**Rotary blast tool for the inside of pipes**

**Who and why**
- Pipe shops and coating contractors must grit-blast pipe bores before lining them. Hand lances leave stripes and can't reach far.
- They need a tool that sweeps the whole wall and runs off the blast machine they own.

**Work**
- Bores of 200 to 900 mm, all 360° of the wall, centred in the pipe.
- Runs of up to 20 m, with one operator at the open end.
- Sweep speed adjustable from 30 to 70 rpm.

**Supplies and interfaces**
- Blast air at 7 bar, 7.6 m³/min, carrying grit of 0.5 to 1.2 mm.
- Blast hose 25 × 39 mm. The inlet behind its coupling is ISO 228 G1, so that sites can fit their own.
- Customers' stocked blast inserts: 12 × 60 mm, 8 mm bore.
- A second supply of dry, oil-free air at 6 bar, through 8 mm tube. No electricity in the pipe.

**Limits**
- No longer than 500 mm, without hoses.
- No more than 14 kg as set up for the largest bore.
- Survives a 200 N pull along the pipe with one point of support caught on a weld bead.
- No oil on the blasted steel.
- Dust and rebounding grit everywhere. Wear parts are changed on site with hand tools.

**Business**
- 120 a year. Mid-priced: cost matters, but downtime matters more.
- We are a general machinery maker with machining, sheet metal, welding and painting. Regular suppliers cover castings, forgings, mouldings, extrusions, rubber, gears, heat treatment and plating.

---

**From 200 to 900 with one carriage**

The bore range is the hardest demand. In a 200 pipe everything has to live within 100 mm of the axis. In a 900 pipe the wheels must reach 450. A radial telescopic leg starting at a 46 mm tube has 77 mm of room closed and 427 to cover, so it needs six stages, each a gap for grit. Sprung linkages centre themselves, but their pivots would work in the same dust. The bore doesn't change during a job, so I set the legs by hand, in a ring gauge.

Two triangular plates, 243 mm apart, carry three legs each. Each leg slides in a sleeve that swings about a plate corner, so in a small pipe it folds along the plate's side instead of pointing at the wall. The wheel's stem works alone in bores of 200 to 360. Loose legs of 36, 150 and 270 mm take it to 440, 660 and 900. At full swing the longest leg puts its wheel 452 mm from the axis, 2 mm more than needed.

Driven wheels would need power and traction on loose grit. The operator is to push the tool in and draw it back by the hose, so the wheels run free.

The 200 N snag sizes the legs. On the longest leg the axle is 380 mm from the hinge line and 360 from the sleeve's mouth. The 14 mm rod, with its 0.8 flat, has a section modulus of 253 mm³, so 72 Nm makes 285 MPa. Mild steel would yield, so the legs are 42CrMo4. The stem sees only 126 mm of lever: 25 Nm on its socketed end, 185 mm³, makes 136 MPa, so it can be S235. An M8 set screw on the flat keeps the wheel heading along the pipe. It sits 15 mm inside the mouth, so the snag pries at it with 72/0.015 = 4.8 kN. Tightened to 10 Nm it presses with 10/(0.2 × 0.008) = 6.2 kN. A dry thread's 0.25 would leave 5.0, so the torque that keeps the leg seated is to be tested.

Each sleeve is welded to a 9.53 mm lug that an M8 bolt clamps to the plate. At 25 Nm, and with a cautious factor of 0.25 for its dry thread and serrated washer, the bolt pulls 25/(0.25 × 0.008) = 12.5 kN. With friction of 0.15 on a ring at least 10 mm out, the lug's face holds 19 Nm. The wall's push on a wheel points at the pipe's axis, so it never passes more than 56 mm from the hinge. The tool's whole weight on one leg therefore asks 120 N × 0.056 = 6.7 Nm. The mating faces stay free of paint.

Lugs and plates are laser-cut S355. Cut profiles need no tooling at 120 tools a year, and the 720 wheels are turned from PA6.

**Turning the head**

Offset jets could spin the head for nothing. Each pushes with roughly 1.3 × 0.7 MPa × 50 mm² = 45 N. The rotary seal drags with about 3 Nm, so two jets would need offsets of 33 mm, and speed would follow blast pressure. A motor gives control. Electricity is ruled out, so I buy a lubrication-free vane air motor with a 25:1 reducer, and an exhaust throttle sets its speed.

Grit needs the centre line, so the spindle is hollow. A 126 mm motor in line would take the tool from 443 to 569 mm, past the limit, so it lies alongside. The body's 66 mm front collar and the 40 mm motor need centres of at least 53 mm. A module 1.5 pair of 18 and 54 teeth gives 54 mm and 3:1. The motor's 12 Nm at start becomes about 34 at the head after losses. Throttled, the head has about 10 Nm against the seal's 3. The housing's lobe reaches 83 mm from the axis.

Housing and lid are milled aluminium. In steel their 280 cm³ or so would weigh 1.4 kg more, using most of the mass in hand.

Two nozzles point 60° from forward, opposite each other. Their side thrusts cancel and the jets strike ahead of the front wheels. They sweep 132 mm across. The head that joins them is investment-cast steel: a cross from one block would mean heavy milling, and a weldment would put seams in the grit's way. Its end faces are machined, and its thread tightens with the drag.

**Sealing and wearing**

The hardened spindle end runs on a leather disc backed by a carbide washer. I considered a sprung carbide face seal. It would follow its own wear, but grit can jam its spring, and leather is cheap and cut to size. Screwing in the inlet nipple to 5 Nm squeezes the leather with 5/(0.2 × 0.033) = 0.76 kN, and a nut locks it. Pressure adds 0.7 × 660 mm² = 460 N, so 1.2 kN pushes the spindle forward.

A double-row angular contact bearing, 3806, takes this thrust at the rear through a ground spacer. A 6807 floats in front. With a thrust factor of 1.41 the load counts as 1.7 kN. If the bearing's rating is 6 kN, (6/1.7)³ gives 44 million turns, about 10,000 hours at 70 rpm. That rating needs the supplier's confirmation. Four open vents behind the bearing show when the disc leaks. A 0.3 mm gap, a felt and a lip seal guard the bearing from them.

Apart from the first 2 mm of the spindle's bore, the stream runs over parts that can be replaced. A wear-steel liner runs through the spindle in two O-rings. A hardened splitter lines the head where the stream parts, and the boron carbide inserts reach through the throats into its windows. The splitter's blind pocket fills with grit, which then takes the impact. The pipe plug at its end is changed each shift.

**Hoses, building and upkeep**

Saw-tooth ribs and four screws hold the blast hose in an aluminium coupling on the G1 nipple. An antistatic hose earths the tool. The orange coiled air line enters the motor's rear through a push-in elbow.

The spindle goes into the body from the front, then the rear bearing, spacer and lock ring from behind. Retainer and rear plate follow, then housing, motor, gears, lid and front plate. Disc, cover and nipple close the rear. The head goes on next with its liner, then its plug and nozzles, and the legs come last.

For a new disc, coupling, nipple and cover come off while four small screws keep the rear plate in place. Unscrewing the head brings the liner out with it.

**Against the brief**

- Bores 200 to 900: met with new wheels in true pipe. At 200 the folded legs clear the wall by only some 4 mm and the wheels lean about 40°, so they wear on one edge. At 900 only 2 mm of reach is left for worn wheels or a pipe over size, so the longest leg must grow: 280 mm would leave 12.
- 360°: met, the head turns without end. Centring: not shown; it rests on the ring gauge, which isn't in the model yet. In large bores the 243 mm wheelbase is short: 5 mm of slack tilts the tool by over 1°.
- 20 m run: to be tested, above all pushing the tool in, once the hose's drag and buckling are worked out.
- 30 to 70 rpm: the torque is there; steadiness under throttle is to be tested.
- Blast supply: missed on clean air. Two 8 mm bores pass about 9.5 m³/min at 7 bar, so 7.6 would hold only some 5.4 bar. Grit in the stream lowers the demand; by how much is to be tested. Inserts of 7 mm bore would cure it, at 9.5 × (7/8)² = 7.3 m³/min, until worn to 7.15 mm, but customers don't stock them. Before release the buyer must choose: 7 mm inserts at the full 7 bar, or the stocked 8 mm ones at the lower pressure. The model still has the 8 mm inserts.
- Hose, G1 inlet and 8 mm tube: met. Stocked inserts: met in length; the 12 mm seat takes the 11.9 drawn but not a full 12, and must be opened to suit.
- No electricity in the pipe: met.
- Dust and rebounding grit: to be tested, above all at the spindle's seals and the wheels' bushes.
- Length: met, 443 mm of 500.
- Mass: 10.5 kg estimated, 12.2 of 14 on the longest legs. Met on paper, to be weighed.
- 200 N snag: leg 285 MPa, its spigot 259, of 900 if ordered quenched and tempered; plate about 190 of 355, lug 113 of 205 in shear. The hinge is pried at with 76/0.015 = 5.1 kN, against 12.5 of clamp. Met by these sums; the sleeve welds, estimated at 145 MPa, are to be tested.
- No oil: to be tested. The motor runs dry and the gears' grease is sealed in, but the spindle's end runs greased on the leather, right beside the stream. If that marks the steel, the disc needs a material that runs dry.
- Wear parts with hand tools: met for disc, liner, plug and inserts, though stocked inserts must first be bonded into spare jackets, and these are round and need a strap wrench. A new splitter must also wait for its sealant to set.
- Cost: not costed; quotes are needed.

Some weak spots stay open. The spindle's end wears slowly, is no cheap part and, with its pressed bearings, can't be changed on site: it needs a loose end ring. The nipple needs taking up between runs, and has about 2 mm to give. A tool set down hard on its longest legs can slip a hinge and need gauging again, so the hinge faces need teeth. The head is thickest where its branches cross, so the first casting will be cut open.

design.py (build123d, millimetres) builds the pieces and their assembly, and ends with product, the parts list, where each made piece names the folder of its shop programs. Its other words: bodies: what moves as one, the first standing still; joins: how the copies of a body hold; joints: a tree, each at 0 in the pose drawn; after: joints that move first; holds_by: the pair that keeps a setting, or hand, or load; lifted: off the floor for this move; flexible: thin and springy; couples: gears, screws, belts and cables; cables: drawn only; order: each copy with the way it comes from, and how far; show: about six seconds of the product at work; comes_out: pulls right out; yearly: how many are made in a year; spec: the ratings, loads, sizes and flows of such a product; drives: what moves each axis; tools: tool points with their payload. Part 1 of 2:

FILE: design.py
"""Rotary blast tool for the inside of pipes of 200 to 900 mm bore.

An air motor turns a hollow spindle through a spur pair; air and grit run through the spindle to two nozzles.
Two triangular plates carry three wheeled legs each, which swing and slide to centre the tool in the pipe.
Round pieces lie along z, which points to the head. Stations (..._Z) count from the front plate's front face.
"""

from math import acos, atan2, cos, degrees, hypot, pi, radians, sin, tan

from build123d import *


EDGE = 0.5  # the usual chamfer
LEAD = 1  # lead-in of seats and threads
CLEAR = {3: 3.4, 4: 4.5, 5: 5.5, 6: 6.6}  # clearance holes
PITCH = {3: 0.5, 4: 0.7, 5: 0.8, 6: 1, 8: 1.25}
SINK = 2.24  # head of ISO 10642, in diameters
G1, G1_PITCH = 33.25, 2.309  # ISO 228 G1
G38, G38_PITCH = 16.66, 1.337  # ISO 7 R3/8 and Rp3/8
G14, G14_PITCH = 13.16, 1.337  # ISO 228 G1/4
FINE = 1.5  # pitch of the head's and the nozzles' threads
PRESS = 0.01  # k5 journals in their bearings
SEAL_PRESS = 0.2  # a lip seal's rubber rim in its seat
SLIP = 0.03  # keyed and piloted fits
PLATE_WASHER_T, HINGE_WASHER_T = 1, 1.2  # serrated spring washers, pressed flat

# Plates
PLATE_T = 6.35
PLATE_INRADIUS, CORNER_R = 47.5, 19.5
PIN_RADIUS = 2 * (PLATE_INRADIUS - CORNER_R)
PIN_D, PIN_HOLE = 8, 8.3
PLATE_BOLT_R, PLATE_BOLT_LENGTH = 30, 16
PLATE_BOLT_THREAD, PLATE_BOLT_DRILL = 10.5, 12  # blind, so the gear room stays shut
PLATE_BOLT_ANGLES = (60, 180, 300)  # from the motor
MOTOR_FROM_CORNER = 77

# Legs. Each wheel's stem takes a one-piece leg of one of three lengths, all with the same spigot and flat.
#   stem alone, set in by 5 or more so that the screw bears past its socket: bores of 200 to 360;
#   leg of 36: 260 to 440, as fitted     leg of 150: 430 to 660     leg of 270: 650 to 900
# Six of each length are made and go with the tool
LEG_LENGTHS = (36, 150, 270)
LEG_D, LEG_LENGTH, STEM_LENGTH = 14, LEG_LENGTHS[0], 100  # they meet in the sleeve's mouth
LEG_SLIDE = 100  # inward, from the tail flush with the sleeve
LEG_FLAT = 0.8  # along leg and stem; the set screw squares it, so that the wheel tracks along the pipe
SPIGOT_D, SPIGOT_LENGTH, SOCKET_DEPTH, SOCKET_DRILL, SOCKET_LEAD = 10, 20, 21, 22, 0.6  # leg into stem
LEG_PIN_D, LEG_PIN_LENGTH, LEG_PIN_AT = 3, 12, 12  # a spring pin, sunk at both ends, keeps the flats in line
TAIL_HOLE_D, TAIL_HOLE_DEPTH = 5, 5
SLEEVE_D, SLEEVE_BORE = 20, 14.2  # reamed after welding and left bare; the legs are black zinc plated, so no paint lies in the clamp
SLEEVE_OFFSET = 29.6  # hinge to the leg's axis
SLEEVE_TAIL, SLEEVE_MOUTH, TAIL_BEVEL = 16, 20, 1.5  # along the leg, from the hinge
SWING = [-49, 76]  # from one side of the plate to the other; the hinge bolt, at 25 Nm, clamps it
SWING_ASIDE = 50  # a leg folds right down once the next sleeve has swung so far
LUG_R, LUG_T, LUG_CORNER_R = 15, 9.53, 8  # behind the plate; it bears 76 Nm when the longest leg snags with 200 N
LUG_OVERHANG, LUG_TAIL, LUG_MOUTH = 8, 10, 16  # its end, round the sleeve's line of contact
LUG_RELIEF_D, LUG_RELIEF = 20, 0.4  # round the hinge bolt: lug and plate grip on the ring outside it, both bare of paint and dry
# The set screw, at 10 Nm, presses with over 6 kN; a snag of the longest leg pries at it with 4.8 kN, so the leg stays seated. A thin nut locks it.
LEG_SCREW_D, LEG_SCREW_LENGTH, LEG_SCREW_HOLE, LEG_SCREW_AT = 8, 20, 9, 5  # as near the sleeve's middle as the nut clears the housing
FORK_T, FORK_BEND_R, FORK_GAP = 1.9, 2, 12
FORK_WIDTH, FORK_STRAIGHT, FORK_REACH, FORK_END_R = 28, 9, 26, 8
AXLE_HOLE, AXLE_LENGTH = 6.3, 20
WHEEL_D, WHEEL_WIDTH, WHEEL_ROUND, WHEEL_BORE = 38, 10, 4, 10
HUB_D, HUB_WIDTH = 17, FORK_GAP - 0.4  # its rims take the side thrust
BUSH_D, BUSH_BORE = 9.8, 6.1  # the axle clamps it between the cheeks; room for damp nylon
SHIELD_D, SHIELD_T, SHIELD_ROOM_D, SHIELD_ROOM = 13.2, 1.5, 13.5, 1.6  # felts, unsqueezed in the hub's recesses
FORK_HALF = FORK_GAP / 2 + FORK_T

# Spur pair, 3 : 1
MODULE, PINION_TEETH, GEAR_TEETH, PRESSURE_ANGLE, BACKLASH = 1.5, 18, 54, 20, 0.08
CENTRES = MODULE * (PINION_TEETH + GEAR_TEETH) / 2
GEAR_WIDTH, PINION_WIDTH = 14, 15
GEAR_BORE, PINION_BORE = 35, 10
GEAR_KEY, PINION_KEY, KEY_LENGTH = 6, 3, 12  # DIN 6885 A; the gear's is small, to spare the spindle's wall
KEY_DEPTH = {6: 3.5, 3: 1.8}  # in the shaft
KEYWAY_DEPTH = {6: 2.8, 3: 1.4}  # in the hub

# Drive housing and lid; the motor lies on +x
DRUM_R, LOBE_R, WAIST_R = 52, 29, 40
HOUSING_LENGTH = 43
ROOM_DRUM_R, ROOM_LOBE_R, ROOM_WAIST_R, ROOM_DEPTH = 43.2, 19.5, 10, 24
FLOOR_T, FLOOR_HOLE, SHAFT_HOLE = 5, 43, 16
GASKET_T, GASKET_GAP = 0.5, 0.4  # free and squeezed
LID_T, LID_EDGE, LID_BOSS_D, LID_BOSS_H = 5, 0.8, 72, 11
PILOT_D, PILOT_H, LID_BORE = 40, PLATE_T + 1, 30.6  # the gap round the spindle is finer than the grit
WIPER_D, WIPER_BORE, WIPER_T, WIPER_ROOM = 36, 29.6, 5, 4.8  # a felt ring outside each shaft seal stops the dust
LID_SEAL_DEPTH, LID_SEAL_WAY = 13.5, 40
GREASE_AT, GREASE_D, GREASE_THREAD = (-38.5, 0), 6, 8  # nipple in the housing's back, over the gear's teeth
PILOT_PLAY = 0.3  # in the plates' cut holes
LID_SCREW_D, LID_SCREW_R, LOBE_SCREW_R = 3, 47.5, 24.2
LID_SCREWS = [(LID_SCREW_R * cos(radians(a)), LID_SCREW_R * sin(radians(a))) for a in range(60, 360, 60)]
LID_SCREWS += [(CENTRES + LOBE_SCREW_R * cos(radians(a)), LOBE_SCREW_R * sin(radians(a))) for a in (-40, 40)]
LID_THREAD, LID_DRILL = 8, 11
DOWELS, DOWEL_D, DOWEL_LENGTH, DOWEL_IN = [(46, 25.5), (46, -25.5)], 4, 12, 7
DOWEL_SEAT, DOWEL_HOLE, DOWEL_DRILL = 3.98, 4.03, 9

# Vane air motor with a 25 : 1 reducer
MOTOR_D, MOTOR_LENGTH = 40, 126
MOTOR_NOSE_D, MOTOR_SCREW_R, MOTOR_THREAD = 36, 13.5, 9
MOTOR_SHOULDER_D, MOTOR_SHAFT_IN = 12, 20
EXHAUST_FROM_END, EXHAUST_ANGLE = 29, 62
INLET_R, INLET_ANGLE, PORT_DEPTH = 10, 110, 9

# Body
TUBE_D, TUBE_BORE, BODY_LENGTH = 46, 36, 174
FRONT_COLLAR_D, FRONT_COLLAR_LENGTH, FRONT_SCREW_R = 66, 15, 28.5
REAR_COLLAR_D, REAR_COLLAR_LENGTH, REAR_SCREW_R = 60, 15, 25.5
STEP_D, STEP_LENGTH = 52, 6
RING_GROOVE_W, RING_GROOVE_DEPTH = 2, 0.7  # round the retainer, through the vents
SCREW_ANGLE = 45  # first of each four
BODY_THREAD, BODY_DRILL = 9, 12
FRONT_BEARING = (35, 47, 7)  # 6807-2RS, floating
REAR_BEARING = (30, 42, 10)  # 3806-2RS, double-row angular contact; it locates the spindle against 1.2 kN of pressure and seal preload
SPACER_D, SPACER_BORE, SPACER_T = 33.5, 30.1, 1.5  # on its inner ring alone, ground to leave the lock ring no play
BEARING_FLOAT, BEARING_PLAY, SHOULDER_RELIEF = 0.5, 0.1, 1  # front, rear
SEAL = (30, 38, 5)  # shaft seals with a dust lip, on hardened lands

# Spindle and wear liner
SPINDLE_D, SPINDLE_BORE, SPINDLE_MID_D, SPINDLE_COLLAR_D = 30, 22, 33, 38
NOSE_D, NOSE_RELIEF, NOSE_THREAD, NOSE_PILOT_D, NOSE_LENGTH = 28, 3, 14, 25.8, 20
FLATS, FLATS_FROM = 27, 5  # from the plate bolts' heads up to the head
CLIP_T, CLIP_GROOVE = 1.5, 1.6  # DIN 471
CLIP_ROOT = {35: 33, 30: 28.6}
CLIP_LAND = 2
# The liner rides in an O-ring at each end, which keeps the fines out from round it. The splitter's teeth drive it, and it comes out with the head.
LINER_D, LINER_WALL, LINER_SETBACK = 21.3, 2, 2  # it ends short of the spindle's face, clear of the leather
LINER_TIP_D, LINER_LEAD = 20.3, 1.5
PASSAGE, LINER_FLARE = 18, 3
NOTCH_W, NOTCH_DEPTH, NOTCH_PLAY = 6, 3, 0.3
O_RING_BORE, O_RING_CORD, GLAND_D, GLAND_W = 21, 2, 24.5, 2.7
REAR_GLAND_AT = 5  # from the spindle's face

# Rotary seal and inlet
# The leather disc is the wear part: the greased, hardened spindle end beds into it, and the carbide washer backs it against the grit.
# The nipple is set to 5 Nm (0.75 kN on the disc) and taken up between runs as the disc wears; the nut locks it.
# The vents stay open so that a leak shows. A 0.3 gap, a felt and the seal, its sprung lip toward them, stand between them and the bearing.
RETAINER_LENGTH, RETAINER_SPIGOT, CLIP_ROOM_D, CLIP_ROOM, CHAMBER_D = 17, 9, 40, 3.5, 38.5
CUP_FLOOR, CUP_PRESS = 1.2, 0.04  # the felt's cup is pressed in behind the seal
SEAL_SHOULDER_D, SEAL_SHOULDER_T = 32, 1.3  # on the bearing's side: a leak presses the seal onto it
VENT_D, VENT_ANGLE = 5, 22.5
DISC_D, DISC_T, DISC_SQUEEZE, COVER_ENTRY = 42, 3, 0.4, 1.5
CARBIDE_D, CARBIDE_T = 30.5, 4
COVER_FLANGE_T, COVER_BOSS_D, COVER_BOSS_H, COVER_BORE, COVER_THREAD = 6, 40, 6, 30.8, 15
NIPPLE_LENGTH, NIPPLE_NOSE_D, NIPPLE_NOSE, NIPPLE_BORE, LINING_WALL = 50.5, 30, 4, 25, 3
NIPPLE_FLATS, NIPPLE_COLLAR_D, NIPPLE_COLLAR_AT, NIPPLE_COLLAR_T = 36, 41, 29.5, 7
NIPPLE_RELIEF_D, NIPPLE_RELIEF = 29.8, 3.5
LINING_PROUD = 0.4  # it seals on the carbide washer
LOCK_NUT_FLATS, LOCK_NUT_H = 46, 10  # DIN 431 G1
COUPLING_THREAD, COUPLING_RELIEF_D, COUPLING_SEAT, COUPLING_WEB = 11, 34, 15, 3
COUPLING_GASKET_D, COUPLING_GASKET_BORE, COUPLING_GASKET_T, GASKET_SQUEEZE = 33, 22, 3, 0.5

# Hose coupling, for blast hose 25 x 39
COUPLING_D, COUPLING_LENGTH, COUPLING_END = 47, 66, 2
HOSE_BORE, HOSE_D = 25, 39
RIB_CREST_D, RIB_ROOT_D = HOSE_D - 1, HOSE_D + 1  # saw-tooth ribs bite the hose's cover
RIB_ROOT, RIB_RAMP, RIB_LAND = 2, 3, 1
HOSE_SCREW_D, HOSE_SCREW_LENGTH, HOSE_SCREW_PILOT, HOSE_SCREW_HEAD = 4.2, 9.5, 3.4, 8.4  # the tips stop 1.5 short of the hose's bore
HOSE_SCREWS = [(0, 30), (90, 54), (180, 30), (270, 54)]  # angle, distance from the front; the first pair stands back, 12 from the hose's end

# Head and nozzles
NECK_D, NECK_LENGTH, HEAD_BLEND = 35, 23, 1.5
CROSS_AT, BOSS_D, HEAD_LENGTH = 35, 31, 62
BRANCH_D, BRANCH_LENGTH, BRANCH_ANGLE = 26, 33, 60
HEAD_THREAD, HEAD_PILOT_D, HEAD_SOCKET = 17, 26.5, NOSE_LENGTH + 0.3
HEAD_BORE, HEAD_BORE_DEPTH = 21.5, 49.5  # its drill's point seats the splitter
PORT_D, PORT_THREAD, PORT_CORE, PORT_SEAT, THROAT_D = 18, 11.7, 16.5, 14, 12.5
# A hardened splitter lines the head where the stream parts, and the nozzles' carbide runs through the throats into its windows.
# Its blind pocket fills with grit, and its nose shields the plug's thread. With the nozzles off, a drift through the plug's hole drives it out.
SPLITTER_Z, SPLITTER_NOSE_D, POCKET_D, WINDOW_FROM = 28, 19, 10.5, 5  # the nose stands clear of the deepest ISO 7 plug
NOZZLE_D, NOZZLE_LENGTH, NOZZLE_BORE = 20, 38, 8
NOZZLE_SHANK, NOZZLE_RELIEF, NOZZLE_THREAD, NOZZLE_ROOT = 12.4, 2.3, 9.3, 15.8  # the thread ends short of the port tap's lead
NOZZLE_LIP, NOZZLE_MOUTH, INSERT_D, INSERT_SEAT, INSERT_TAIL = 1.4, 9.5, 11.9, 12, 11
NOZZLE_WASHER_D, NOZZLE_WASHER_T = 15.5, 2
PLUG_SQUARE, PLUG_HEAD, PLUG_BODY, PLUG_IN = 11, 9, 12, 9  # the plug is the pocket's floor, and is changed each shift

# Stations
HEAD_Z = 15
LID_Z = -PLATE_T - LID_BOSS_H - LID_T
HOUSING_Z = LID_Z - GASKET_GAP
FLOOR_Z = HOUSING_Z - ROOM_DEPTH
BODY_Z = FLOOR_Z - FLOOR_T
BODY_END_Z = BODY_Z - BODY_LENGTH
REAR_Z = BODY_END_Z - RETAINER_LENGTH
GEAR_Z = FLOOR_Z + 5.8
PINION_Z = GEAR_Z - (PINION_WIDTH - GEAR_WIDTH) / 2
FRONT_BEARING_Z = BODY_Z - BEARING_FLOAT - FRONT_BEARING[2]
REAR_BEARING_Z = BODY_END_Z + RETAINER_SPIGOT + BEARING_PLAY
LOCK_RING_Z = REAR_BEARING_Z - SPACER_T - CLIP_T
DISC_Z = REAR_Z + COVER_ENTRY + DISC_T - DISC_SQUEEZE
COVER_Z = REAR_Z - PLATE_T
NIPPLE_Z = REAR_Z + COVER_ENTRY - CARBIDE_T
LOCK_NUT_Z = COVER_Z - COVER_FLANGE_T - COVER_BOSS_H - LOCK_NUT_H
COUPLING_Z = NIPPLE_Z - NIPPLE_LENGTH - COUPLING_GASKET_T + GASKET_SQUEEZE + COUPLING_SEAT
RECESS_DEPTH = HOUSING_LENGTH - ROOM_DEPTH - FLOOR_T
MOTOR_END = -RECESS_DEPTH - EDGE - MOTOR_LENGTH
LINER_Z, REAR_GLAND_Z = DISC_Z + LINER_SETBACK, DISC_Z + REAR_GLAND_AT
LINER_LENGTH = HEAD_Z + SPLITTER_Z - LINER_Z

CORNER_ANGLE, LEG_SET, HEAD_ANGLE, COUPLING_ANGLE = 40.8, -14, -19, 115
MOTOR_ANGLE = CORNER_ANGLE + MOTOR_FROM_CORNER
AXIS_HEIGHT = 104.5

# Coiled air line, polyurethane 8 x 5. Its far end goes on into the 20 m supply hose, which is left out
LINE_D, COIL_R, COIL_TURNS = 8, 18, 28
COIL_PATH = [(-378, 272, 22), (-333, 246, 23), (-287, 222, 28), (-241, 202, 38), (-196, 182, 53), (-157, 164, 72),
             (-124, 153, 91), (-97, 159, 106), (-76, 173, 116), (-60, 193, 122)]
COIL_STRETCH = 0.08  # the turns open toward the motor

BOTTOM = (Align.CENTER, Align.CENTER, Align.MIN)
TOP = (Align.CENTER, Align.CENTER, Align.MAX)


def chamfered(corners):
    """The closed outline (diameter, z) through corners (diameter, z[, chamfer])."""
    points = []
    for before, (d, z, *cut), after in zip(corners[-1:] + corners[:-1], corners, corners[1:] + corners[:1]):
        if not cut:
            points.append((d, z))
            continue
        for to in (before, after):
            share = cut[0] / hypot((to[0] - d) / 2, to[1] - z)
            points.append((d + (to[0] - d) * share, z + (to[1] - z) * share))
    return points


def half_section(corners):
    """The sketch that a round piece is revolved from."""
    with BuildSketch(Plane.XZ) as section:
        with BuildLine():
            Polyline([(d / 2, z) for d, z in chamfered(corners)], close=True)
        make_face()
    return section.sketch


def circle_of(radius, angles):
    return [(radius * cos(radians(a)), radius * sin(radians(a))) for a in angles]


def four(radius, first=SCREW_ANGLE):
    return circle_of(radius, [first + 90 * k for k in range(4)])


def ring(outside, bore, height):
    with BuildPart() as part:
        with BuildSketch():
            Circle(outside / 2)
            Circle(bore / 2, mode=Mode.SUBTRACT)
        extrude(amount=height)
    return part.part


def blind_hole(d, thread, depth, core=None):
    """A tapped or reamed hole down from z = 0, with the drill's point."""
    core = core or round(d - PITCH[d], 1)
    with BuildPart() as hole:
        revolve(half_section([(0, 0), (d, 0), (d, -thread), (core, -thread), (core, -depth), (0, -depth - 0.3 * core)]), Axis.Z)
    return hole.part


# ---------------------------------------------------------------- carriage

PINS = circle_of(PIN_RADIUS, (0, 120, 240))
FRONT_PLATE_BOLTS = circle_of(PLATE_BOLT_R, [MOTOR_FROM_CORNER + a for a in PLATE_BOLT_ANGLES])
REAR_PLATE_BOLTS = four(REAR_SCREW_R, MOTOR_FROM_CORNER + SCREW_ANGLE)
REAR_PLATE_SINKS = four(REAR_SCREW_R, MOTOR_FROM_CORNER)


def plate(centre_hole):
    with BuildPart() as part:
        with BuildSketch() as outline:
            RegularPolygon(PLATE_INRADIUS, 3, major_radius=False)
            fillet(outline.vertices(), CORNER_R)
        extrude(amount=PLATE_T)
        Hole(centre_hole / 2)
        with Locations(PINS):
            Hole(PIN_HOLE / 2)
    return part.part


def make_front_plate():
    with BuildPart() as part:
        add(plate(PILOT_D + PILOT_PLAY))
        with Locations(FRONT_PLATE_BOLTS):
            Hole(CLEAR[6] / 2)
    return part.part


def make_rear_plate():
    with BuildPart() as part:
        add(plate(DISC_D + PILOT_PLAY))
        with Locations(REAR_PLATE_BOLTS):
            Hole(CLEAR[5] / 2)
        # These hold plate and retainer while the cover is off for a new seal disc
        with Locations([Location((x, y, 0), (180, 0, 0)) for x, y in REAR_PLATE_SINKS]):
            CounterSinkHole(CLEAR[3] / 2, SINK * 3 / 2, counter_sink_angle=90)
    return part.part


LUG_END = SLEEVE_OFFSET + LUG_OVERHANG


def lug_outline():
    def tangent(y):
        return degrees(atan2(abs(y), LUG_END) + acos(LUG_R / hypot(LUG_END, y)))

    with BuildSketch() as outline:
        with BuildLine():
            eye = CenterArc((0, 0), LUG_R, tangent(LUG_MOUTH), 360 - tangent(LUG_MOUTH) - tangent(LUG_TAIL))
            Polyline(eye @ 1, (LUG_END, -LUG_TAIL), (LUG_END, LUG_MOUTH), eye @ 0)
        make_face()
        fillet(outline.vertices().group_by(Axis.X)[-1], LUG_CORNER_R)
    return outline.sketch


def make_lug():
    """The sleeve is welded across its whole end; the hinge bolt and the leg's set screw are tapped into it."""
    with BuildPart() as part:
        extrude(lug_outline(), LUG_T)
        with Locations((0, 0, LUG_T)):
            CounterBoreHole(PIN_D / 2, LUG_RELIEF_D / 2, LUG_RELIEF)
        with Locations((SLEEVE_OFFSET, LEG_SCREW_AT)):
            Hole(LEG_SCREW_D / 2)
    return part.part


SLEEVE_LENGTH = SLEEVE_TAIL + SLEEVE_MOUTH
LEG_SCREW_Z = SLEEVE_TAIL + LEG_SCREW_AT
SLEEVE = [(SLEEVE_BORE, SLEEVE_LENGTH, EDGE), (SLEEVE_D, SLEEVE_LENGTH, LEAD), (SLEEVE_D, 0, TAIL_BEVEL), (SLEEVE_BORE, 0, EDGE)]


def make_sleeve():
    with BuildPart() as part:
        revolve(half_section(SLEEVE), Axis.Z)
        with BuildSketch(Plane.XZ.offset(-SLEEVE_D / 2)):  # the set screw passes here
            with Locations((0, LEG_SCREW_Z)):
                Circle(LEG_SCREW_HOLE / 2)
        extrude(amount=SLEEVE_D / 2, mode=Mode.SUBTRACT)
    return part.part


FLAT_Y = LEG_D / 2 - LEG_FLAT
SOCKET_CORE = SPIGOT_D - 0.2
STEM = [(0, STEM_LENGTH), (LEG_D, STEM_LENGTH, EDGE), (LEG_D, 0, 0.2), (SPIGOT_D, 0, SOCKET_LEAD), (SPIGOT_D, SOCKET_DEPTH), (SOCKET_CORE, SOCKET_DEPTH),
        (SOCKET_CORE, SOCKET_DRILL), (0, SOCKET_DRILL + 0.3 * SOCKET_CORE)]


def leg_section(length):
    return [(0, length + SPIGOT_LENGTH), (SPIGOT_D - SLIP, length + SPIGOT_LENGTH, LEAD), (SPIGOT_D - SLIP, length, EDGE), (LEG_D, length, 0.2),
            (LEG_D, 0, EDGE), (TAIL_HOLE_D, 0, EDGE), (TAIL_HOLE_D, TAIL_HOLE_DEPTH), (0, TAIL_HOLE_DEPTH + 0.3 * TAIL_HOLE_D)]


def rod(corners, length, pin_z):
    """Turned, with the flat on +y and the pin's hole across, where bending strains it least."""
    with BuildPart() as part:
        revolve(half_section(corners), Axis.Z)
        with Locations((0, FLAT_Y, 0)):
            Box(LEG_D, LEG_D, length, align=(Align.CENTER, Align.MIN, Align.MIN), mode=Mode.SUBTRACT)
        with Locations((0, 0, pin_z)):
            Cylinder(LEG_PIN_D / 2, 2 * LEG_D, rotation=(0, 90, 0), mode=Mode.SUBTRACT)
    return part.part


def make_leg(length=LEG_LENGTH):
    return rod(leg_section(length), length, length + LEG_PIN_AT)


def make_stem():
    return rod(STEM, STEM_LENGTH, LEG_PIN_AT)


def cheek_outline():
    """A fork's side, from its base (y = 0) to the round end about the axle."""
    rise, half = FORK_REACH - FORK_STRAIGHT, FORK_WIDTH / 2
    turn = degrees(acos(FORK_END_R / hypot(half, rise)) - acos(half / hypot(half, rise)))
    with BuildSketch() as outline:
        with BuildLine():
            end = CenterArc((0, FORK_REACH), FORK_END_R, turn, 180 - 2 * turn)
            Polyline(end @ 1, (-half, FORK_STRAIGHT), (-half, 0), (half, 0), (half, FORK_STRAIGHT), end @ 0)
        make_face()
        with Locations((0, FORK_REACH)):
            Circle(AXLE_HOLE / 2, mode=Mode.SUBTRACT)
    return outline.sketch


def make_fork():
    with BuildPart() as part:
        with BuildSketch(Plane.XZ) as channel:
            for half, base, radius, mode in ((FORK_HALF, 0, FORK_BEND_R + FORK_T, Mode.ADD), (FORK_GAP / 2, FORK_T, FORK_BEND_R, Mode.SUBTRACT)):
                with Locations((0, base)):
                    RectangleRounded(2 * half, 2 * FORK_REACH, radius, align=(Align.CENTER, Align.MIN), mode=mode)
        extrude(amount=FORK_WIDTH / 2, both=True)
        extrude(Plane.YZ * cheek_outline(), FORK_HALF + 1, both=True, mode=Mode.INTERSECT)
    return part.part


def make_wheel():
    with BuildPart() as part:
        Cylinder(WHEEL_D / 2, WHEEL_WIDTH)
        fillet(part.edges().filter_by(GeomType.CIRCLE), WHEEL_ROUND)
        Cylinder(HUB_D / 2, HUB_WIDTH)
        with Locations([Rot(turn, 0, 0) * Pos(0, 0, HUB_WIDTH / 2) for turn in (0, 180)]):
            CounterBoreHole(WHEEL_BORE / 2, SHIELD_ROOM_D / 2, SHIELD_ROOM)
    return part.part


BUSH = [(BUSH_BORE, FORK_GAP), (BUSH_D, FORK_GAP, 0.3), (BUSH_D, 0, 0.3), (BUSH_BORE, 0)]


def make_bush():
    with BuildPart() as part:
        revolve(half_section(BUSH), Axis.Z)
    return part.part


def make_dust_shield():
    return ring(SHIELD_D, BUSH_D, SHIELD_T)


# ---------------------------------------------------------------- body and spindle

FRONT_SEAT = FRONT_BEARING[2] + 2 * BEARING_FLOAT
REAR_SEAT = REAR_BEARING[2] + RETAINER_SPIGOT + BEARING_PLAY
REAR_COLLAR_AT = REAR_COLLAR_LENGTH - BODY_LENGTH
BODY = [
    (FRONT_COLLAR_D - SLIP, 0, EDGE), (FRONT_COLLAR_D - SLIP, -FRONT_COLLAR_LENGTH, EDGE), (TUBE_D, -FRONT_COLLAR_LENGTH),
    (TUBE_D, REAR_COLLAR_AT + STEP_LENGTH), (STEP_D, REAR_COLLAR_AT + STEP_LENGTH, LEAD), (STEP_D, REAR_COLLAR_AT),
    (REAR_COLLAR_D, REAR_COLLAR_AT, LEAD), (REAR_COLLAR_D, -BODY_LENGTH, EDGE),
    (REAR_BEARING[1], -BODY_LENGTH, EDGE), (REAR_BEARING[1], REAR_SEAT - BODY_LENGTH),
    (REAR_BEARING[1] - 3, REAR_SEAT - BODY_LENGTH), (REAR_BEARING[1] - 3, REAR_SEAT + SHOULDER_RELIEF - BODY_LENGTH),
    (TUBE_BORE, REAR_SEAT + SHOULDER_RELIEF - BODY_LENGTH), (TUBE_BORE, -FRONT_SEAT - SHOULDER_RELIEF),
    (FLOOR_HOLE, -FRONT_SEAT - SHOULDER_RELIEF), (FLOOR_HOLE, -FRONT_SEAT), (FRONT_BEARING[1], -FRONT_SEAT), (FRONT_BEARING[1], 0, EDGE)]


def make_body():
    with BuildPart() as part:
        revolve(half_section(BODY), Axis.Z)
        with Locations(four(FRONT_SCREW_R)):
            add(blind_hole(5, BODY_THREAD, BODY_DRILL), mode=Mode.SUBTRACT)
        for d, first in ((5, SCREW_ANGLE), (3, 0)):
            with Locations([(x, y, -BODY_LENGTH) for x, y in four(REAR_SCREW_R, first)]):
                add(blind_hole(d, BODY_THREAD, BODY_DRILL), rotation=(180, 0, 0), mode=Mode.SUBTRACT)
    return part.part


GEAR_CLIP_Z = GEAR_Z + GEAR_WIDTH
GEAR_SEAT_END = GEAR_CLIP_Z + CLIP_GROOVE + CLIP_LAND
FRONT_JOURNAL, REAR_JOURNAL = FRONT_BEARING[0] + PRESS, REAR_BEARING[0] + PRESS
GEAR_SEAT, SEAL_LAND = GEAR_BORE - SLIP, SPINDLE_D - SLIP
COLLAR_Z, REAR_SHOULDER_Z = FRONT_BEARING_Z + FRONT_BEARING[2], REAR_BEARING_Z + REAR_BEARING[2]
SPINDLE = [
    (SPINDLE_BORE, HEAD_Z + NOSE_LENGTH), (NOSE_PILOT_D, HEAD_Z + NOSE_LENGTH, 0.3), (NOSE_PILOT_D, HEAD_Z + NOSE_THREAD),
    (NOSE_D, HEAD_Z + NOSE_THREAD - 1.1), (NOSE_D, HEAD_Z + NOSE_RELIEF), (NOSE_PILOT_D, HEAD_Z + NOSE_RELIEF), (NOSE_PILOT_D, HEAD_Z),
    (SEAL_LAND, HEAD_Z, EDGE), (SEAL_LAND, GEAR_SEAT_END), (GEAR_SEAT, GEAR_SEAT_END, EDGE), (GEAR_SEAT, GEAR_CLIP_Z + CLIP_GROOVE),
    (CLIP_ROOT[35], GEAR_CLIP_Z + CLIP_GROOVE), (CLIP_ROOT[35], GEAR_CLIP_Z), (GEAR_SEAT, GEAR_CLIP_Z), (GEAR_SEAT, GEAR_Z),
    (SPINDLE_COLLAR_D, GEAR_Z), (SPINDLE_COLLAR_D, COLLAR_Z), (FRONT_JOURNAL, COLLAR_Z), (FRONT_JOURNAL, FRONT_BEARING_Z - LEAD, EDGE),
    (SPINDLE_MID_D, FRONT_BEARING_Z - LEAD), (SPINDLE_MID_D, REAR_SHOULDER_Z), (REAR_JOURNAL, REAR_SHOULDER_Z),
    (REAR_JOURNAL, LOCK_RING_Z + CLIP_GROOVE), (CLIP_ROOT[30], LOCK_RING_Z + CLIP_GROOVE), (CLIP_ROOT[30], LOCK_RING_Z), (SEAL_LAND, LOCK_RING_Z),
    (SEAL_LAND, DISC_Z, EDGE), (SPINDLE_BORE, DISC_Z),
    (SPINDLE_BORE, REAR_GLAND_Z), (GLAND_D, REAR_GLAND_Z), (GLAND_D, REAR_GLAND_Z + GLAND_W), (SPINDLE_BORE, REAR_GLAND_Z + GLAND_W)]


def key_outline(width):
    with BuildSketch() as outline:
        SlotOverall(KEY_LENGTH, width, rotation=90)
    return outline.sketch


def key_plane(shaft, width, z):
    """The floor of a keyway on +x."""
    return Plane.YZ.offset(shaft / 2 - KEY_DEPTH[width]).shift_origin((shaft / 2 - KEY_DEPTH[width], 0, z))


def make_spindle():
    with BuildPart() as part:
        revolve(half_section(SPINDLE), Axis.Z)
        extrude(key_plane(GEAR_BORE, GEAR_KEY, GEAR_Z + GEAR_WIDTH / 2) * key_outline(GEAR_KEY), GEAR_KEY, mode=Mode.SUBTRACT)
        with Locations([(side * (FLATS + SPINDLE_D) / 2, 0, FLATS_FROM) for side in (1, -1)]):  # for a 27 mm spanner
            Box(SPINDLE_D, SPINDLE_D, HEAD_Z - FLATS_FROM, align=BOTTOM, mode=Mode.SUBTRACT)
    return part.part


SPACER = [(SPACER_BORE, SPACER_T), (SPACER_D, SPACER_T), (SPACER_D, 0), (SPACER_BORE, 0)]


def make_bearing_spacer():
    with BuildPart() as part:
        revolve(half_section(SPACER), Axis.Z)
    return part.part


LINER_BORE = LINER_D - 2 * LINER_WALL
LINER = [(LINER_BORE, LINER_LENGTH), (LINER_TIP_D, LINER_LENGTH), (LINER_D, LINER_LENGTH - LINER_LEAD), (LINER_D, LINER_LEAD), (LINER_TIP_D, 0),
         (PASSAGE + 1, 0), (LINER_BORE, LINER_FLARE)]


def make_liner():
    with BuildPart() as part:
        revolve(half_section(LINER), Axis.Z)
        with Locations((0, 0, LINER_LENGTH)):
            Box(NOTCH_W, 2 * LINER_D, NOTCH_DEPTH, align=TOP, mode=Mode.SUBTRACT)
    return part.part


# ---------------------------------------------------------------- drive

def tooth_gap(teeth):
    """The gap between two involute teeth, on +x."""
    pitch_r = MODULE * teeth / 2
    base_r, root_r, out_r = pitch_r * cos(radians(PRESSURE_ANGLE)), pitch_r - 1.25 * MODULE, pitch_r + 1.25 * MODULE

    def involute(r):
        roll = acos(min(base_r / r, 1))
        return tan(roll) - roll

    def flank(r):
        angle = (pi * MODULE / 2 + BACKLASH) / (2 * pitch_r) - involute(pitch_r) + involute(r)
        return r * cos(angle), r * sin(angle)

    start = max(base_r, root_r)
    points = [flank(start + (out_r - start) * (k / 5) ** 1.5) for k in range(6)]
    with BuildSketch() as gap:
        with BuildLine():
            Spline(points)
            if root_r < base_r:
                Line(flank(root_r), points[0])
            mirror(about=Plane.XZ)
            for x, y in (flank(root_r), points[-1]):
                Line((x, y), (x, -y))
        make_face()
        fillet(gap.vertices().group_by(Axis.X)[0], 0.38 * MODULE)
    return gap.sketch


def gear_blank(teeth, width, bore):
    tip = MODULE * (teeth + 2)
    return [(bore, width, EDGE), (tip, width), (tip, 0), (bore, 0, EDGE)]


def spur(teeth, width, bore, key):
    gap = tooth_gap(teeth)
    with BuildPart() as part:
        revolve(half_section(gear_blank(teeth, width, bore)), Axis.Z)
        with BuildSketch():
            with PolarLocations(0, teeth, start_angle=180 / teeth):
                add(gap)
            Rectangle(bore / 2 + KEYWAY_DEPTH[key], key, align=(Align.MIN, Align.CENTER))
        extrude(amount=width, mode=Mode.SUBTRACT)
    return part.part


def make_gear():
    return spur(GEAR_TEETH, GEAR_WIDTH, GEAR_BORE, GEAR_KEY)


def make_pinion():
    return spur(PINION_TEETH, PINION_WIDTH, PINION_BORE, PINION_KEY)


def pear(drum, lobe, waist):
    """Two circles, about the spindle and the motor, blended at the waist."""
    with BuildSketch() as outline:
        Circle(drum)
        with Locations((CENTRES, 0)):
            Circle(lobe)
        fillet([v for v in outline.vertices() if abs(v.Y) > 1], waist)
    return outline.sketch


def housing_outline():
    return pear(DRUM_R, LOBE_R, WAIST_R)


def room_outline():
    return pear(ROOM_DRUM_R, ROOM_LOBE_R, ROOM_WAIST_R)


MOTOR_SCREWS = [(CENTRES + x, y) for x, y in four(MOTOR_SCREW_R)]


def make_housing():
    with BuildPart() as part:
        extrude(housing_outline(), -HOUSING_LENGTH)
        extrude(room_outline(), -ROOM_DEPTH, mode=Mode.SUBTRACT)
        for x, recess, through in ((0, FRONT_COLLAR_D, FLOOR_HOLE), (CENTRES, MOTOR_NOSE_D, SHAFT_HOLE)):
            with Locations(Location((x, 0, -HOUSING_LENGTH), (180, 0, 0))):
                CounterBoreHole(through / 2, recess / 2, RECESS_DEPTH)
        chamfer(part.edges().group_by(Axis.Z)[0], EDGE)
        with Locations(four(FRONT_SCREW_R)):
            Hole(CLEAR[5] / 2)
        with Locations(MOTOR_SCREWS):
            Hole(CLEAR[4] / 2)
        with Locations(LID_SCREWS):
            add(blind_hole(LID_SCREW_D, LID_THREAD, LID_DRILL), mode=Mode.SUBTRACT)
        with Locations(DOWELS):
            add(blind_hole(DOWEL_SEAT, DOWEL_IN, DOWEL_DRILL, DOWEL_D - 0.2), mode=Mode.SUBTRACT)
        with Locations(Location((*GREASE_AT, -HOUSING_LENGTH), (180, 0, 0))):
            CounterBoreHole((GREASE_D - PITCH[GREASE_D]) / 2, GREASE_D / 2, GREASE_THREAD)
    return part.part


def make_housing_gasket():
    with BuildPart() as part:
        extrude(housing_outline(), GASKET_T)
        extrude(room_outline(), GASKET_T, mode=Mode.SUBTRACT)
        with Locations(LID_SCREWS):
            Hole(CLEAR[LID_SCREW_D] / 2)
        with Locations(DOWELS):
            Hole(CLEAR[DOWEL_D] / 2)
    return part.part


LID_BOLTS = circle_of(PLATE_BOLT_R, PLATE_BOLT_ANGLES)
LID_HEIGHT = LID_T + LID_BOSS_H + PILOT_H
LID_SEAL_MOUTH, WIPER_TOP = LID_SEAL_DEPTH - SEAL[2] - EDGE, LID_SEAL_DEPTH + WIPER_ROOM
LID_BORES = [
    (0, 0), (LID_SEAL_WAY, 0), (LID_SEAL_WAY, LID_SEAL_MOUTH), (SEAL[1], LID_SEAL_MOUTH, EDGE), (SEAL[1], LID_SEAL_DEPTH), (WIPER_D, LID_SEAL_DEPTH),
    (WIPER_D, WIPER_TOP), (LID_BORE, WIPER_TOP), (LID_BORE, LID_HEIGHT), (0, LID_HEIGHT)]


def make_lid():
    with BuildPart() as part:
        extrude(housing_outline(), LID_T)
        chamfer(part.edges().group_by(Axis.Z)[-1], LID_EDGE)
        Cylinder(LID_BOSS_D / 2, LID_T + LID_BOSS_H, align=BOTTOM)
        Cylinder(PILOT_D / 2, LID_HEIGHT, align=BOTTOM)
        chamfer(part.edges().group_by(Axis.Z)[-1], EDGE)
        revolve(half_section(LID_BORES), Axis.Z, mode=Mode.SUBTRACT)
        with Locations([(x, y, LID_T + LID_BOSS_H) for x, y in LID_BOLTS]):
            add(blind_hole(6, PLATE_BOLT_THREAD, PLATE_BOLT_DRILL), mode=Mode.SUBTRACT)
        with Locations([(x, y, LID_T) for x, y in LID_SCREWS]):
            CounterSinkHole(CLEAR[LID_SCREW_D] / 2, SINK * LID_SCREW_D / 2, counter_sink_angle=90)
        with Locations(DOWELS):
            Hole(DOWEL_HOLE / 2)
    return part.part


def make_wiper():
    return ring(WIPER_D, WIPER_BORE, WIPER_T)


# ---------------------------------------------------------------- rotary seal and inlet

DISC_SEAT = DISC_Z - BODY_END_Z
CLIP_FLOOR = RETAINER_SPIGOT - CLIP_ROOM
SEAL_SEAT = CLIP_FLOOR - SEAL_SHOULDER_T
CUP_LENGTH = CUP_FLOOR + WIPER_ROOM
SEAL_MOUTH = SEAL_SEAT - SEAL[2] - CUP_LENGTH
VENT_AT = SEAL_MOUTH - 0.2 - VENT_D / 2
RING_GROOVE_D, RING_GROOVE = REAR_COLLAR_D - 2 * RING_GROOVE_DEPTH, (VENT_AT + RING_GROOVE_W / 2, VENT_AT - RING_GROOVE_W / 2)
RETAINER = [
    (CLIP_ROOM_D, RETAINER_SPIGOT), (REAR_BEARING[1] - SLIP, RETAINER_SPIGOT, 0.3), (REAR_BEARING[1] - SLIP, 0), (REAR_COLLAR_D, 0, EDGE),
    (REAR_COLLAR_D, RING_GROOVE[0]), (RING_GROOVE_D, RING_GROOVE[0]), (RING_GROOVE_D, RING_GROOVE[1]), (REAR_COLLAR_D, RING_GROOVE[1]),
    (REAR_COLLAR_D, -RETAINER_LENGTH, EDGE), (DISC_D, -RETAINER_LENGTH, 0.3), (DISC_D, DISC_SEAT), (CHAMBER_D, DISC_SEAT),
    (CHAMBER_D, SEAL_MOUTH - LEAD), (SEAL[1], SEAL_MOUTH), (SEAL[1], SEAL_SEAT), (SEAL_SHOULDER_D, SEAL_SEAT), (SEAL_SHOULDER_D, CLIP_FLOOR),
    (CLIP_ROOM_D, CLIP_FLOOR)]


def make_retainer():
    with BuildPart() as part:
        revolve(half_section(RETAINER), Axis.Z)
        with Locations(four(REAR_SCREW_R)):
            Hole(CLEAR[5] / 2)
        with Locations(four(REAR_SCREW_R, 0)):
            Hole(CLEAR[3] / 2)
        with Locations((0, 0, VENT_AT)), PolarLocations(0, 4, start_angle=VENT_ANGLE):  # they blow when the disc is worn
            Cylinder(VENT_D / 2, REAR_COLLAR_D, rotation=(0, 90, 0), align=BOTTOM, mode=Mode.SUBTRACT)
    return part.part


CUP_D = SEAL[1] + CUP_PRESS
CUP = [(WIPER_D, CUP_LENGTH), (CUP_D, CUP_LENGTH, 0.3), (CUP_D, 0), (LID_BORE, 0), (LID_BORE, CUP_FLOOR), (WIPER_D, CUP_FLOOR)]


def make_wiper_cup():
    with BuildPart() as part:
        revolve(half_section(CUP), Axis.Z)
    return part.part


def make_seal_disc():
    return ring(DISC_D - 0.4, PASSAGE, DISC_T)


COVER_FRONT, COVER_BACK = PLATE_T + COVER_ENTRY, -COVER_FLANGE_T - COVER_BOSS_H
COVER = [
    (COVER_BORE, COVER_FRONT, 0.3), (DISC_D - 0.1, COVER_FRONT, EDGE), (DISC_D - 0.1, 0), (REAR_COLLAR_D, 0, EDGE),
    (REAR_COLLAR_D, -COVER_FLANGE_T, EDGE), (COVER_BOSS_D, -COVER_FLANGE_T), (COVER_BOSS_D, COVER_BACK, EDGE),
    (G1, COVER_BACK), (G1, COVER_BACK + COVER_THREAD), (COVER_BORE, COVER_BACK + COVER_THREAD)]


def make_rear_cover():
    with BuildPart() as part:
        revolve(half_section(COVER), Axis.Z)
        with Locations(four(REAR_SCREW_R)):
            Hole(CLEAR[5] / 2)
    return part.part


COLLAR_FRONT, COLLAR_BACK = -NIPPLE_COLLAR_AT, -NIPPLE_COLLAR_AT - NIPPLE_COLLAR_T
NIPPLE = [
    (NIPPLE_BORE, 0), (NIPPLE_NOSE_D, 0, 0.3), (NIPPLE_NOSE_D, 1.5 - NIPPLE_NOSE), (G1, -NIPPLE_NOSE), (G1, COLLAR_FRONT + NIPPLE_RELIEF),
    (NIPPLE_RELIEF_D, COLLAR_FRONT + NIPPLE_RELIEF), (NIPPLE_RELIEF_D, COLLAR_FRONT), (NIPPLE_COLLAR_D, COLLAR_FRONT, EDGE),
    (NIPPLE_COLLAR_D, COLLAR_BACK, EDGE), (NIPPLE_RELIEF_D, COLLAR_BACK), (NIPPLE_RELIEF_D, COLLAR_BACK - NIPPLE_RELIEF),
    (G1, COLLAR_BACK - NIPPLE_RELIEF), (G1, -NIPPLE_LENGTH, 1.6), (NIPPLE_BORE, -NIPPLE_LENGTH)]
LINING_D, LINING_LENGTH = NIPPLE_BORE - 0.1, NIPPLE_LENGTH + LINING_PROUD


def nipple_hexagon():
    with BuildSketch() as outline:
        RegularPolygon(NIPPLE_FLATS / 2, 6, major_radius=False)
    return outline.sketch


def make_nipple():
    with BuildPart() as part:
        revolve(half_section(NIPPLE), Axis.Z)
        extrude(nipple_hexagon(), -NIPPLE_LENGTH, mode=Mode.INTERSECT)
    return part.part


def make_nipple_lining():
    return ring(LINING_D, LINING_D - 2 * LINING_WALL, LINING_LENGTH)


HOSE_STOP, RIB_PITCH = -COUPLING_SEAT - COUPLING_WEB, RIB_ROOT + RIB_RAMP + RIB_LAND
RIB_COUNT = (COUPLING_LENGTH + HOSE_STOP) // RIB_PITCH
RIB = [(RIB_ROOT_D, 0), (RIB_ROOT_D, RIB_ROOT), (RIB_CREST_D, RIB_ROOT + RIB_RAMP), (RIB_CREST_D, RIB_PITCH)]
RIBS = [(d, k * RIB_PITCH + z - COUPLING_LENGTH) for k in range(RIB_COUNT) for d, z in RIB]
COUPLING = [
    (G1, 0), (COUPLING_D, 0, LEAD), (COUPLING_D, -COUPLING_LENGTH, COUPLING_END), (*RIBS[0], EDGE), *RIBS[1:],
    (HOSE_BORE, HOSE_STOP), (HOSE_BORE, -COUPLING_SEAT), (COUPLING_RELIEF_D, -COUPLING_SEAT), (COUPLING_RELIEF_D, -COUPLING_THREAD), (G1, -COUPLING_THREAD)]
HOSE_SCREW_PLACES = [Rot(0, 0, angle) * Location((COUPLING_D / 2, 0, -distance), (0, 90, 0)) for angle, distance in HOSE_SCREWS]


def make_coupling():
    with BuildPart() as part:
        revolve(half_section(COUPLING), Axis.Z)
        with Locations(HOSE_SCREW_PLACES):
            CounterSinkHole(HOSE_SCREW_PILOT / 2, HOSE_SCREW_HEAD / 2, depth=COUPLING_D / 4, counter_sink_angle=90)
    return part.part


def make_coupling_gasket():
    return ring(COUPLING_GASKET_D, COUPLING_GASKET_BORE, COUPLING_GASKET_T)


# ---------------------------------------------------------------- head

BRANCHES = [Location((0, 0, CROSS_AT), (0, side * BRANCH_ANGLE, 0)) for side in (1, -1)]


def head_casting(stock=0):
    """The outside of the cross as cast, with stock on its four end faces."""
    with BuildPart() as part:
        revolve(half_section([(0, -stock), (NECK_D, -stock), (NECK_D, NECK_LENGTH - 2), (BOSS_D, NECK_LENGTH),
                              (BOSS_D, HEAD_LENGTH + stock), (0, HEAD_LENGTH + stock)]), Axis.Z)
        fillet(part.edges().filter_by(GeomType.CIRCLE).filter_by_position(Axis.Z, 1, NECK_LENGTH), HEAD_BLEND)
        with Locations(BRANCHES):
            Cylinder(BRANCH_D / 2, BRANCH_LENGTH + stock, align=BOTTOM)
        fillet(part.edges().filter_by(GeomType.BSPLINE), HEAD_BLEND)
    return part.part


def on_seat(d):
    """The corner at that diameter on the cone that seats the splitter."""
    return d, HEAD_BORE_DEPTH + 0.3 * (HEAD_BORE - d)


HEAD_GLAND = NOSE_LENGTH + GLAND_W
HEAD_BORES = [
    (0, 0), (NOSE_D, 0), (NOSE_D, HEAD_THREAD), (HEAD_PILOT_D, HEAD_THREAD), (HEAD_PILOT_D, HEAD_SOCKET), (GLAND_D, HEAD_SOCKET), (GLAND_D, HEAD_GLAND),
    (HEAD_BORE, HEAD_GLAND), on_seat(HEAD_BORE), on_seat(G38), (G38, HEAD_LENGTH), (0, HEAD_LENGTH)]


def make_head():
    with BuildPart() as part:
        add(head_casting())
        chamfer(part.faces().filter_by(GeomType.PLANE).edges(), EDGE)
        revolve(half_section(HEAD_BORES), Axis.Z, mode=Mode.SUBTRACT)
        for branch in BRANCHES:
            with Locations(branch * Pos(0, 0, BRANCH_LENGTH)):
                for d, depth in ((PORT_D, PORT_THREAD), (PORT_CORE, PORT_SEAT), (THROAT_D, BRANCH_LENGTH)):
                    Cylinder(d / 2, depth, align=TOP, mode=Mode.SUBTRACT)
    return part.part

def on_funnel(d):
    """The corner at that diameter on the splitter's funnel, which lies flush with the ends of both nozzle inserts."""
    insert_end = BRANCH_LENGTH - NOZZLE_SHANK - INSERT_TAIL
    return d, CROSS_AT + (insert_end - d / 2 * sin(radians(BRANCH_ANGLE))) / cos(radians(BRANCH_ANGLE))


TOOTH_W, TOOTH_Z, SPLITTER_END = NOTCH_W - NOTCH_PLAY, SPLITTER_Z - NOTCH_DEPTH + NOTCH_PLAY, on_seat(SPLITTER_NOSE_D)[1]
SPLITTER = [(POCKET_D, SPLITTER_END), on_seat(SPLITTER_NOSE_D), on_seat(LINER_D), (LINER_D, TOOTH_Z, EDGE), (LINER_BORE, TOOTH_Z),
            on_funnel(LINER_BORE), on_funnel(POCKET_D)]


def make_splitter():
    with BuildPart() as part:
        revolve(half_section(SPLITTER), Axis.Z)
        with Locations([(side * (TOOTH_W + LINER_D) / 2, 0, SPLITTER_Z) for side in (1, -1)]):  # two teeth are left, for the liner's notches
            Box(LINER_D, 2 * LINER_D, NOTCH_DEPTH, align=TOP, mode=Mode.SUBTRACT)
        with Locations([branch * Pos(0, 0, WINDOW_FROM) for branch in BRANCHES]):
            Cylinder(THROAT_D / 2, LINER_D, align=BOTTOM, mode=Mode.SUBTRACT)
    return part.part


INSERT_HELD = NOZZLE_SHANK + NOZZLE_LENGTH - NOZZLE_LIP
INSERT_LENGTH = INSERT_HELD + INSERT_TAIL
JACKET = [
    (NOZZLE_MOUTH, NOZZLE_LENGTH), (NOZZLE_D, NOZZLE_LENGTH, LEAD), (NOZZLE_D, 0), (NOZZLE_ROOT, 0), (NOZZLE_ROOT, -NOZZLE_RELIEF),
    (PORT_D, -NOZZLE_RELIEF), (PORT_D, 1.1 - NOZZLE_THREAD), (NOZZLE_ROOT, -NOZZLE_THREAD), (NOZZLE_ROOT, -NOZZLE_SHANK),
    (INSERT_SEAT, -NOZZLE_SHANK), (INSERT_SEAT, NOZZLE_LENGTH - NOZZLE_LIP), (NOZZLE_MOUTH, NOZZLE_LENGTH - NOZZLE_LIP)]


def make_nozzle_jacket():
    with BuildPart() as part:
        revolve(half_section(JACKET), Axis.Z)
    return part.part


def make_nozzle_washer():
    return ring(NOZZLE_WASHER_D, THROAT_D, NOZZLE_WASHER_T)


# ---------------------------------------------------------------- bought parts

def make_nozzle_insert():
    with BuildPart() as part:
        revolve(half_section([(10, 0), (INSERT_D, 0), (INSERT_D, INSERT_LENGTH), (NOZZLE_BORE, INSERT_LENGTH), (NOZZLE_BORE, 12)]), Axis.Z)
    return part.part


def make_carbide_washer():
    return ring(CARBIDE_D, PASSAGE, CARBIDE_T)


def make_liner_ring():
    with BuildPart() as part:
        Torus((O_RING_BORE + O_RING_CORD) / 2, O_RING_CORD / 2)
    return part.part


def make_plug():
    # Its taper thread, which seals and locks with PTFE tape, is drawn parallel
    with BuildPart() as part:
        revolve(half_section([(0, 0), (G38, 0, LEAD), (G38, PLUG_BODY, LEAD), (0, PLUG_BODY)]), Axis.Z)
        with BuildSketch(Plane.XY.offset(PLUG_BODY)):
            RectangleRounded(PLUG_SQUARE, PLUG_SQUARE, 1.5)
        extrude(amount=PLUG_HEAD)
        chamfer(part.edges().group_by(Axis.Z)[-1], 0.8)
    return part.part


EXHAUST_PORT = Rot(0, 0, EXHAUST_ANGLE) * Location((MOTOR_D / 2 - 1.5, 0, MOTOR_END + EXHAUST_FROM_END), (0, 90, 0))
INLET_PORT = Rot(0, 0, INLET_ANGLE) * Location((INLET_R, 0, MOTOR_END), (180, 0, 0))


def make_motor_case():
    shoulder = -RECESS_DEPTH - EDGE
    with BuildPart() as part:
        revolve(half_section([(MOTOR_SHOULDER_D + 0.1, 0), (MOTOR_NOSE_D - SLIP, 0, EDGE), (MOTOR_NOSE_D - SLIP, shoulder), (MOTOR_D, shoulder),
                              (MOTOR_D, MOTOR_END, 1.5), (0, MOTOR_END), (0, -MOTOR_SHAFT_IN), (MOTOR_SHOULDER_D + 0.1, -MOTOR_SHAFT_IN)]), Axis.Z)
        with Locations(four(MOTOR_SCREW_R)):
            Hole(4 / 2, MOTOR_THREAD)
        with Locations(EXHAUST_PORT, INLET_PORT):
            Cylinder(G14 / 2, PORT_DEPTH, align=TOP, mode=Mode.SUBTRACT)
            Cylinder(10, 2, align=BOTTOM, mode=Mode.SUBTRACT)
    return part.part


SHAFT_SHOULDER = PINION_Z - BODY_Z
SHAFT_END = SHAFT_SHOULDER + PINION_WIDTH - 0.3


def make_motor_shaft():
    with BuildPart() as part:
        revolve(half_section([(0, -MOTOR_SHAFT_IN), (MOTOR_SHOULDER_D, -MOTOR_SHAFT_IN), (MOTOR_SHOULDER_D, SHAFT_SHOULDER), (PINION_BORE - PRESS, SHAFT_SHOULDER),
                              (PINION_BORE - PRESS, SHAFT_END, 0.3), (0, SHAFT_END)]), Axis.Z)
        extrude(key_plane(PINION_BORE, PINION_KEY, SHAFT_SHOULDER + PINION_WIDTH / 2) * key_outline(PINION_KEY), PINION_KEY, mode=Mode.SUBTRACT)
        with Locations((0, 0, SHAFT_END)):
            Hole(4 / 2, 10)
    return part.part


def make_throttle():
    """Exhaust throttle with a sintered silencer: it sets the head's speed."""
    with BuildPart() as part:
        revolve(half_section([(7, -7), (G14, -7, EDGE), (G14, 0), (12, 0), (12, 12), (7, 14), (7, 17, EDGE), (0, 17), (0, 10), (7, 10)]), Axis.Z)
        with BuildSketch():
            RegularPolygon(15 / 2, 6, major_radius=False)
            Circle(3.5, mode=Mode.SUBTRACT)
        extrude(amount=5)
    return part.part


ELBOW_H, ELBOW_REACH, ELBOW_D = 13, 22, 14


def make_elbow():
    with BuildPart() as part:
        revolve(half_section([(0, -7), (G14, -7, EDGE), (G14, 0), (ELBOW_D + 1, 0), (ELBOW_D + 1, ELBOW_H + 8, 2), (0, ELBOW_H + 8)]), Axis.Z)
        add(hexagon(17, 5))
        with Locations(Location((0, 0, ELBOW_H), (0, 90, 0))):
            Cylinder(ELBOW_D / 2, ELBOW_REACH, align=BOTTOM)
            Cylinder(LINE_D / 2, ELBOW_REACH, align=BOTTOM, mode=Mode.SUBTRACT)
        with Locations((0, 0, ELBOW_H + 2)):
            Cylinder(3.5, ELBOW_H + 9, align=TOP, mode=Mode.SUBTRACT)
    return part.part


def inner_ring(bore, outside, width):
    with BuildPart() as part:
        revolve(half_section([(bore, 0, 0.3), (bore + 3.8, 0), (bore + 3.8, width), (bore, width, 0.3)]), Axis.Z)
    return part.part


def outer_ring(bore, outside, width):
    # The balls and both seals are drawn as one with it
    with BuildPart() as part:
        revolve(half_section([(bore + 3.9, 0.3), (outside - 3.8, 0.3), (outside - 3.8, 0), (outside, 0, 0.3), (outside, width, 0.3),
                              (outside - 3.8, width), (outside - 3.8, width - 0.3), (bore + 3.9, width - 0.3)]), Axis.Z)
    return part.part


def make_lip_seal():
    bore, outside, width = SEAL
    rim = outside + SEAL_PRESS
    with BuildPart() as part:
        revolve(half_section([(rim, 0, 0.3), (rim, width, 0.3), (outside - 3, width), (outside - 3, 1.5), (bore + 3.5, 1.5), (bore + 3.5, width - 0.5),
                              (bore + 1, width - 0.5), (bore - 0.2, width - 1.5), (bore + 1.5, 1.5), (bore, 0.5), (bore, 0)]), Axis.Z)
    return part.part


def circlip(shaft):
    root = CLIP_ROOT[shaft] / 2
    with BuildPart() as part:
        with BuildSketch():
            with Locations((-0.8, 0)):
                Circle(root + 2.7)
            with Locations((root + 2, 0)):
                RectangleRounded(5.2, 11, 1.5)
            Circle(root, mode=Mode.SUBTRACT)
            Rectangle(shaft, 2, align=(Align.MIN, Align.CENTER), mode=Mode.SUBTRACT)
            with Locations((root + 2.2, 3.2), (root + 2.2, -3.2)):
                Circle(1, mode=Mode.SUBTRACT)
        extrude(amount=CLIP_T)
    return part.part


def key(width):
    with BuildPart() as part:
        extrude(key_outline(width), width)
    return part.part


def hexagon(flats, height):
    """A hexagon with its corners turned off."""
    with BuildPart() as part:
        with BuildSketch():
            RegularPolygon(flats / 2, 6, major_radius=False)
        extrude(amount=height)
        wide, cut = flats * 1.16, min(flats * 0.06, 1.5)
        revolve(half_section([(0, 0), (flats - 0.1, 0), (wide, cut), (wide, height - cut), (flats - 0.1, height), (0, height)]), Axis.Z, mode=Mode.INTERSECT)
    return part.part


def socket_screw(d, length, head, flats):
    """head: its corners from the shank up to the top face."""
    top = head[-1][1]
    with BuildPart() as part:
        revolve(half_section([(0, -length), (d, -length, d / 10), *head, (0, top)]), Axis.Z)
        with BuildSketch(Plane.XY.offset(top)):
            RegularPolygon(flats / 2, 6, major_radius=False)
        extrude(amount=-0.45 * d, mode=Mode.SUBTRACT)
    return part.part


def cap_screw(d, length):
    head = {4: 7, 5: 8.5}[d]
    return socket_screw(d, length, [(d, 0), (head, 0), (head, d, d / 10)], d - 1)


def sunk_screw(d, length):
    return socket_screw(d, length, [(d, (d - SINK * d) / 2), (SINK * d, 0)], d - 1)


def button_screw(d, length):
    head, height, flats = {4: (7.6, 2.2, 2.5), 6: (10.5, 3.3, 4), 8: (14, 4.4, 5)}[d]
    dome = [(head * across, height * up) for across, up in ((1, 0), (1, 0.15), (0.9, 0.42), (0.72, 0.76), (0.47, 1))]
    return socket_screw(d, length, [(d, 0), *dome], flats)


def set_screw(d, length):
    return socket_screw(d, length, [(d, 0)], d / 2)


def make_plate_bolt():
    with BuildPart() as part:
        add(hexagon(10, 4))
        revolve(half_section([(0, 0), (6, 0), (6, -PLATE_BOLT_LENGTH, 0.6), (0, -PLATE_BOLT_LENGTH)]), Axis.Z)
    return part.part


def nut(d, flats, height):
    with BuildPart() as part:
        add(hexagon(flats, height))
        Hole(d / 2)
    return part.part
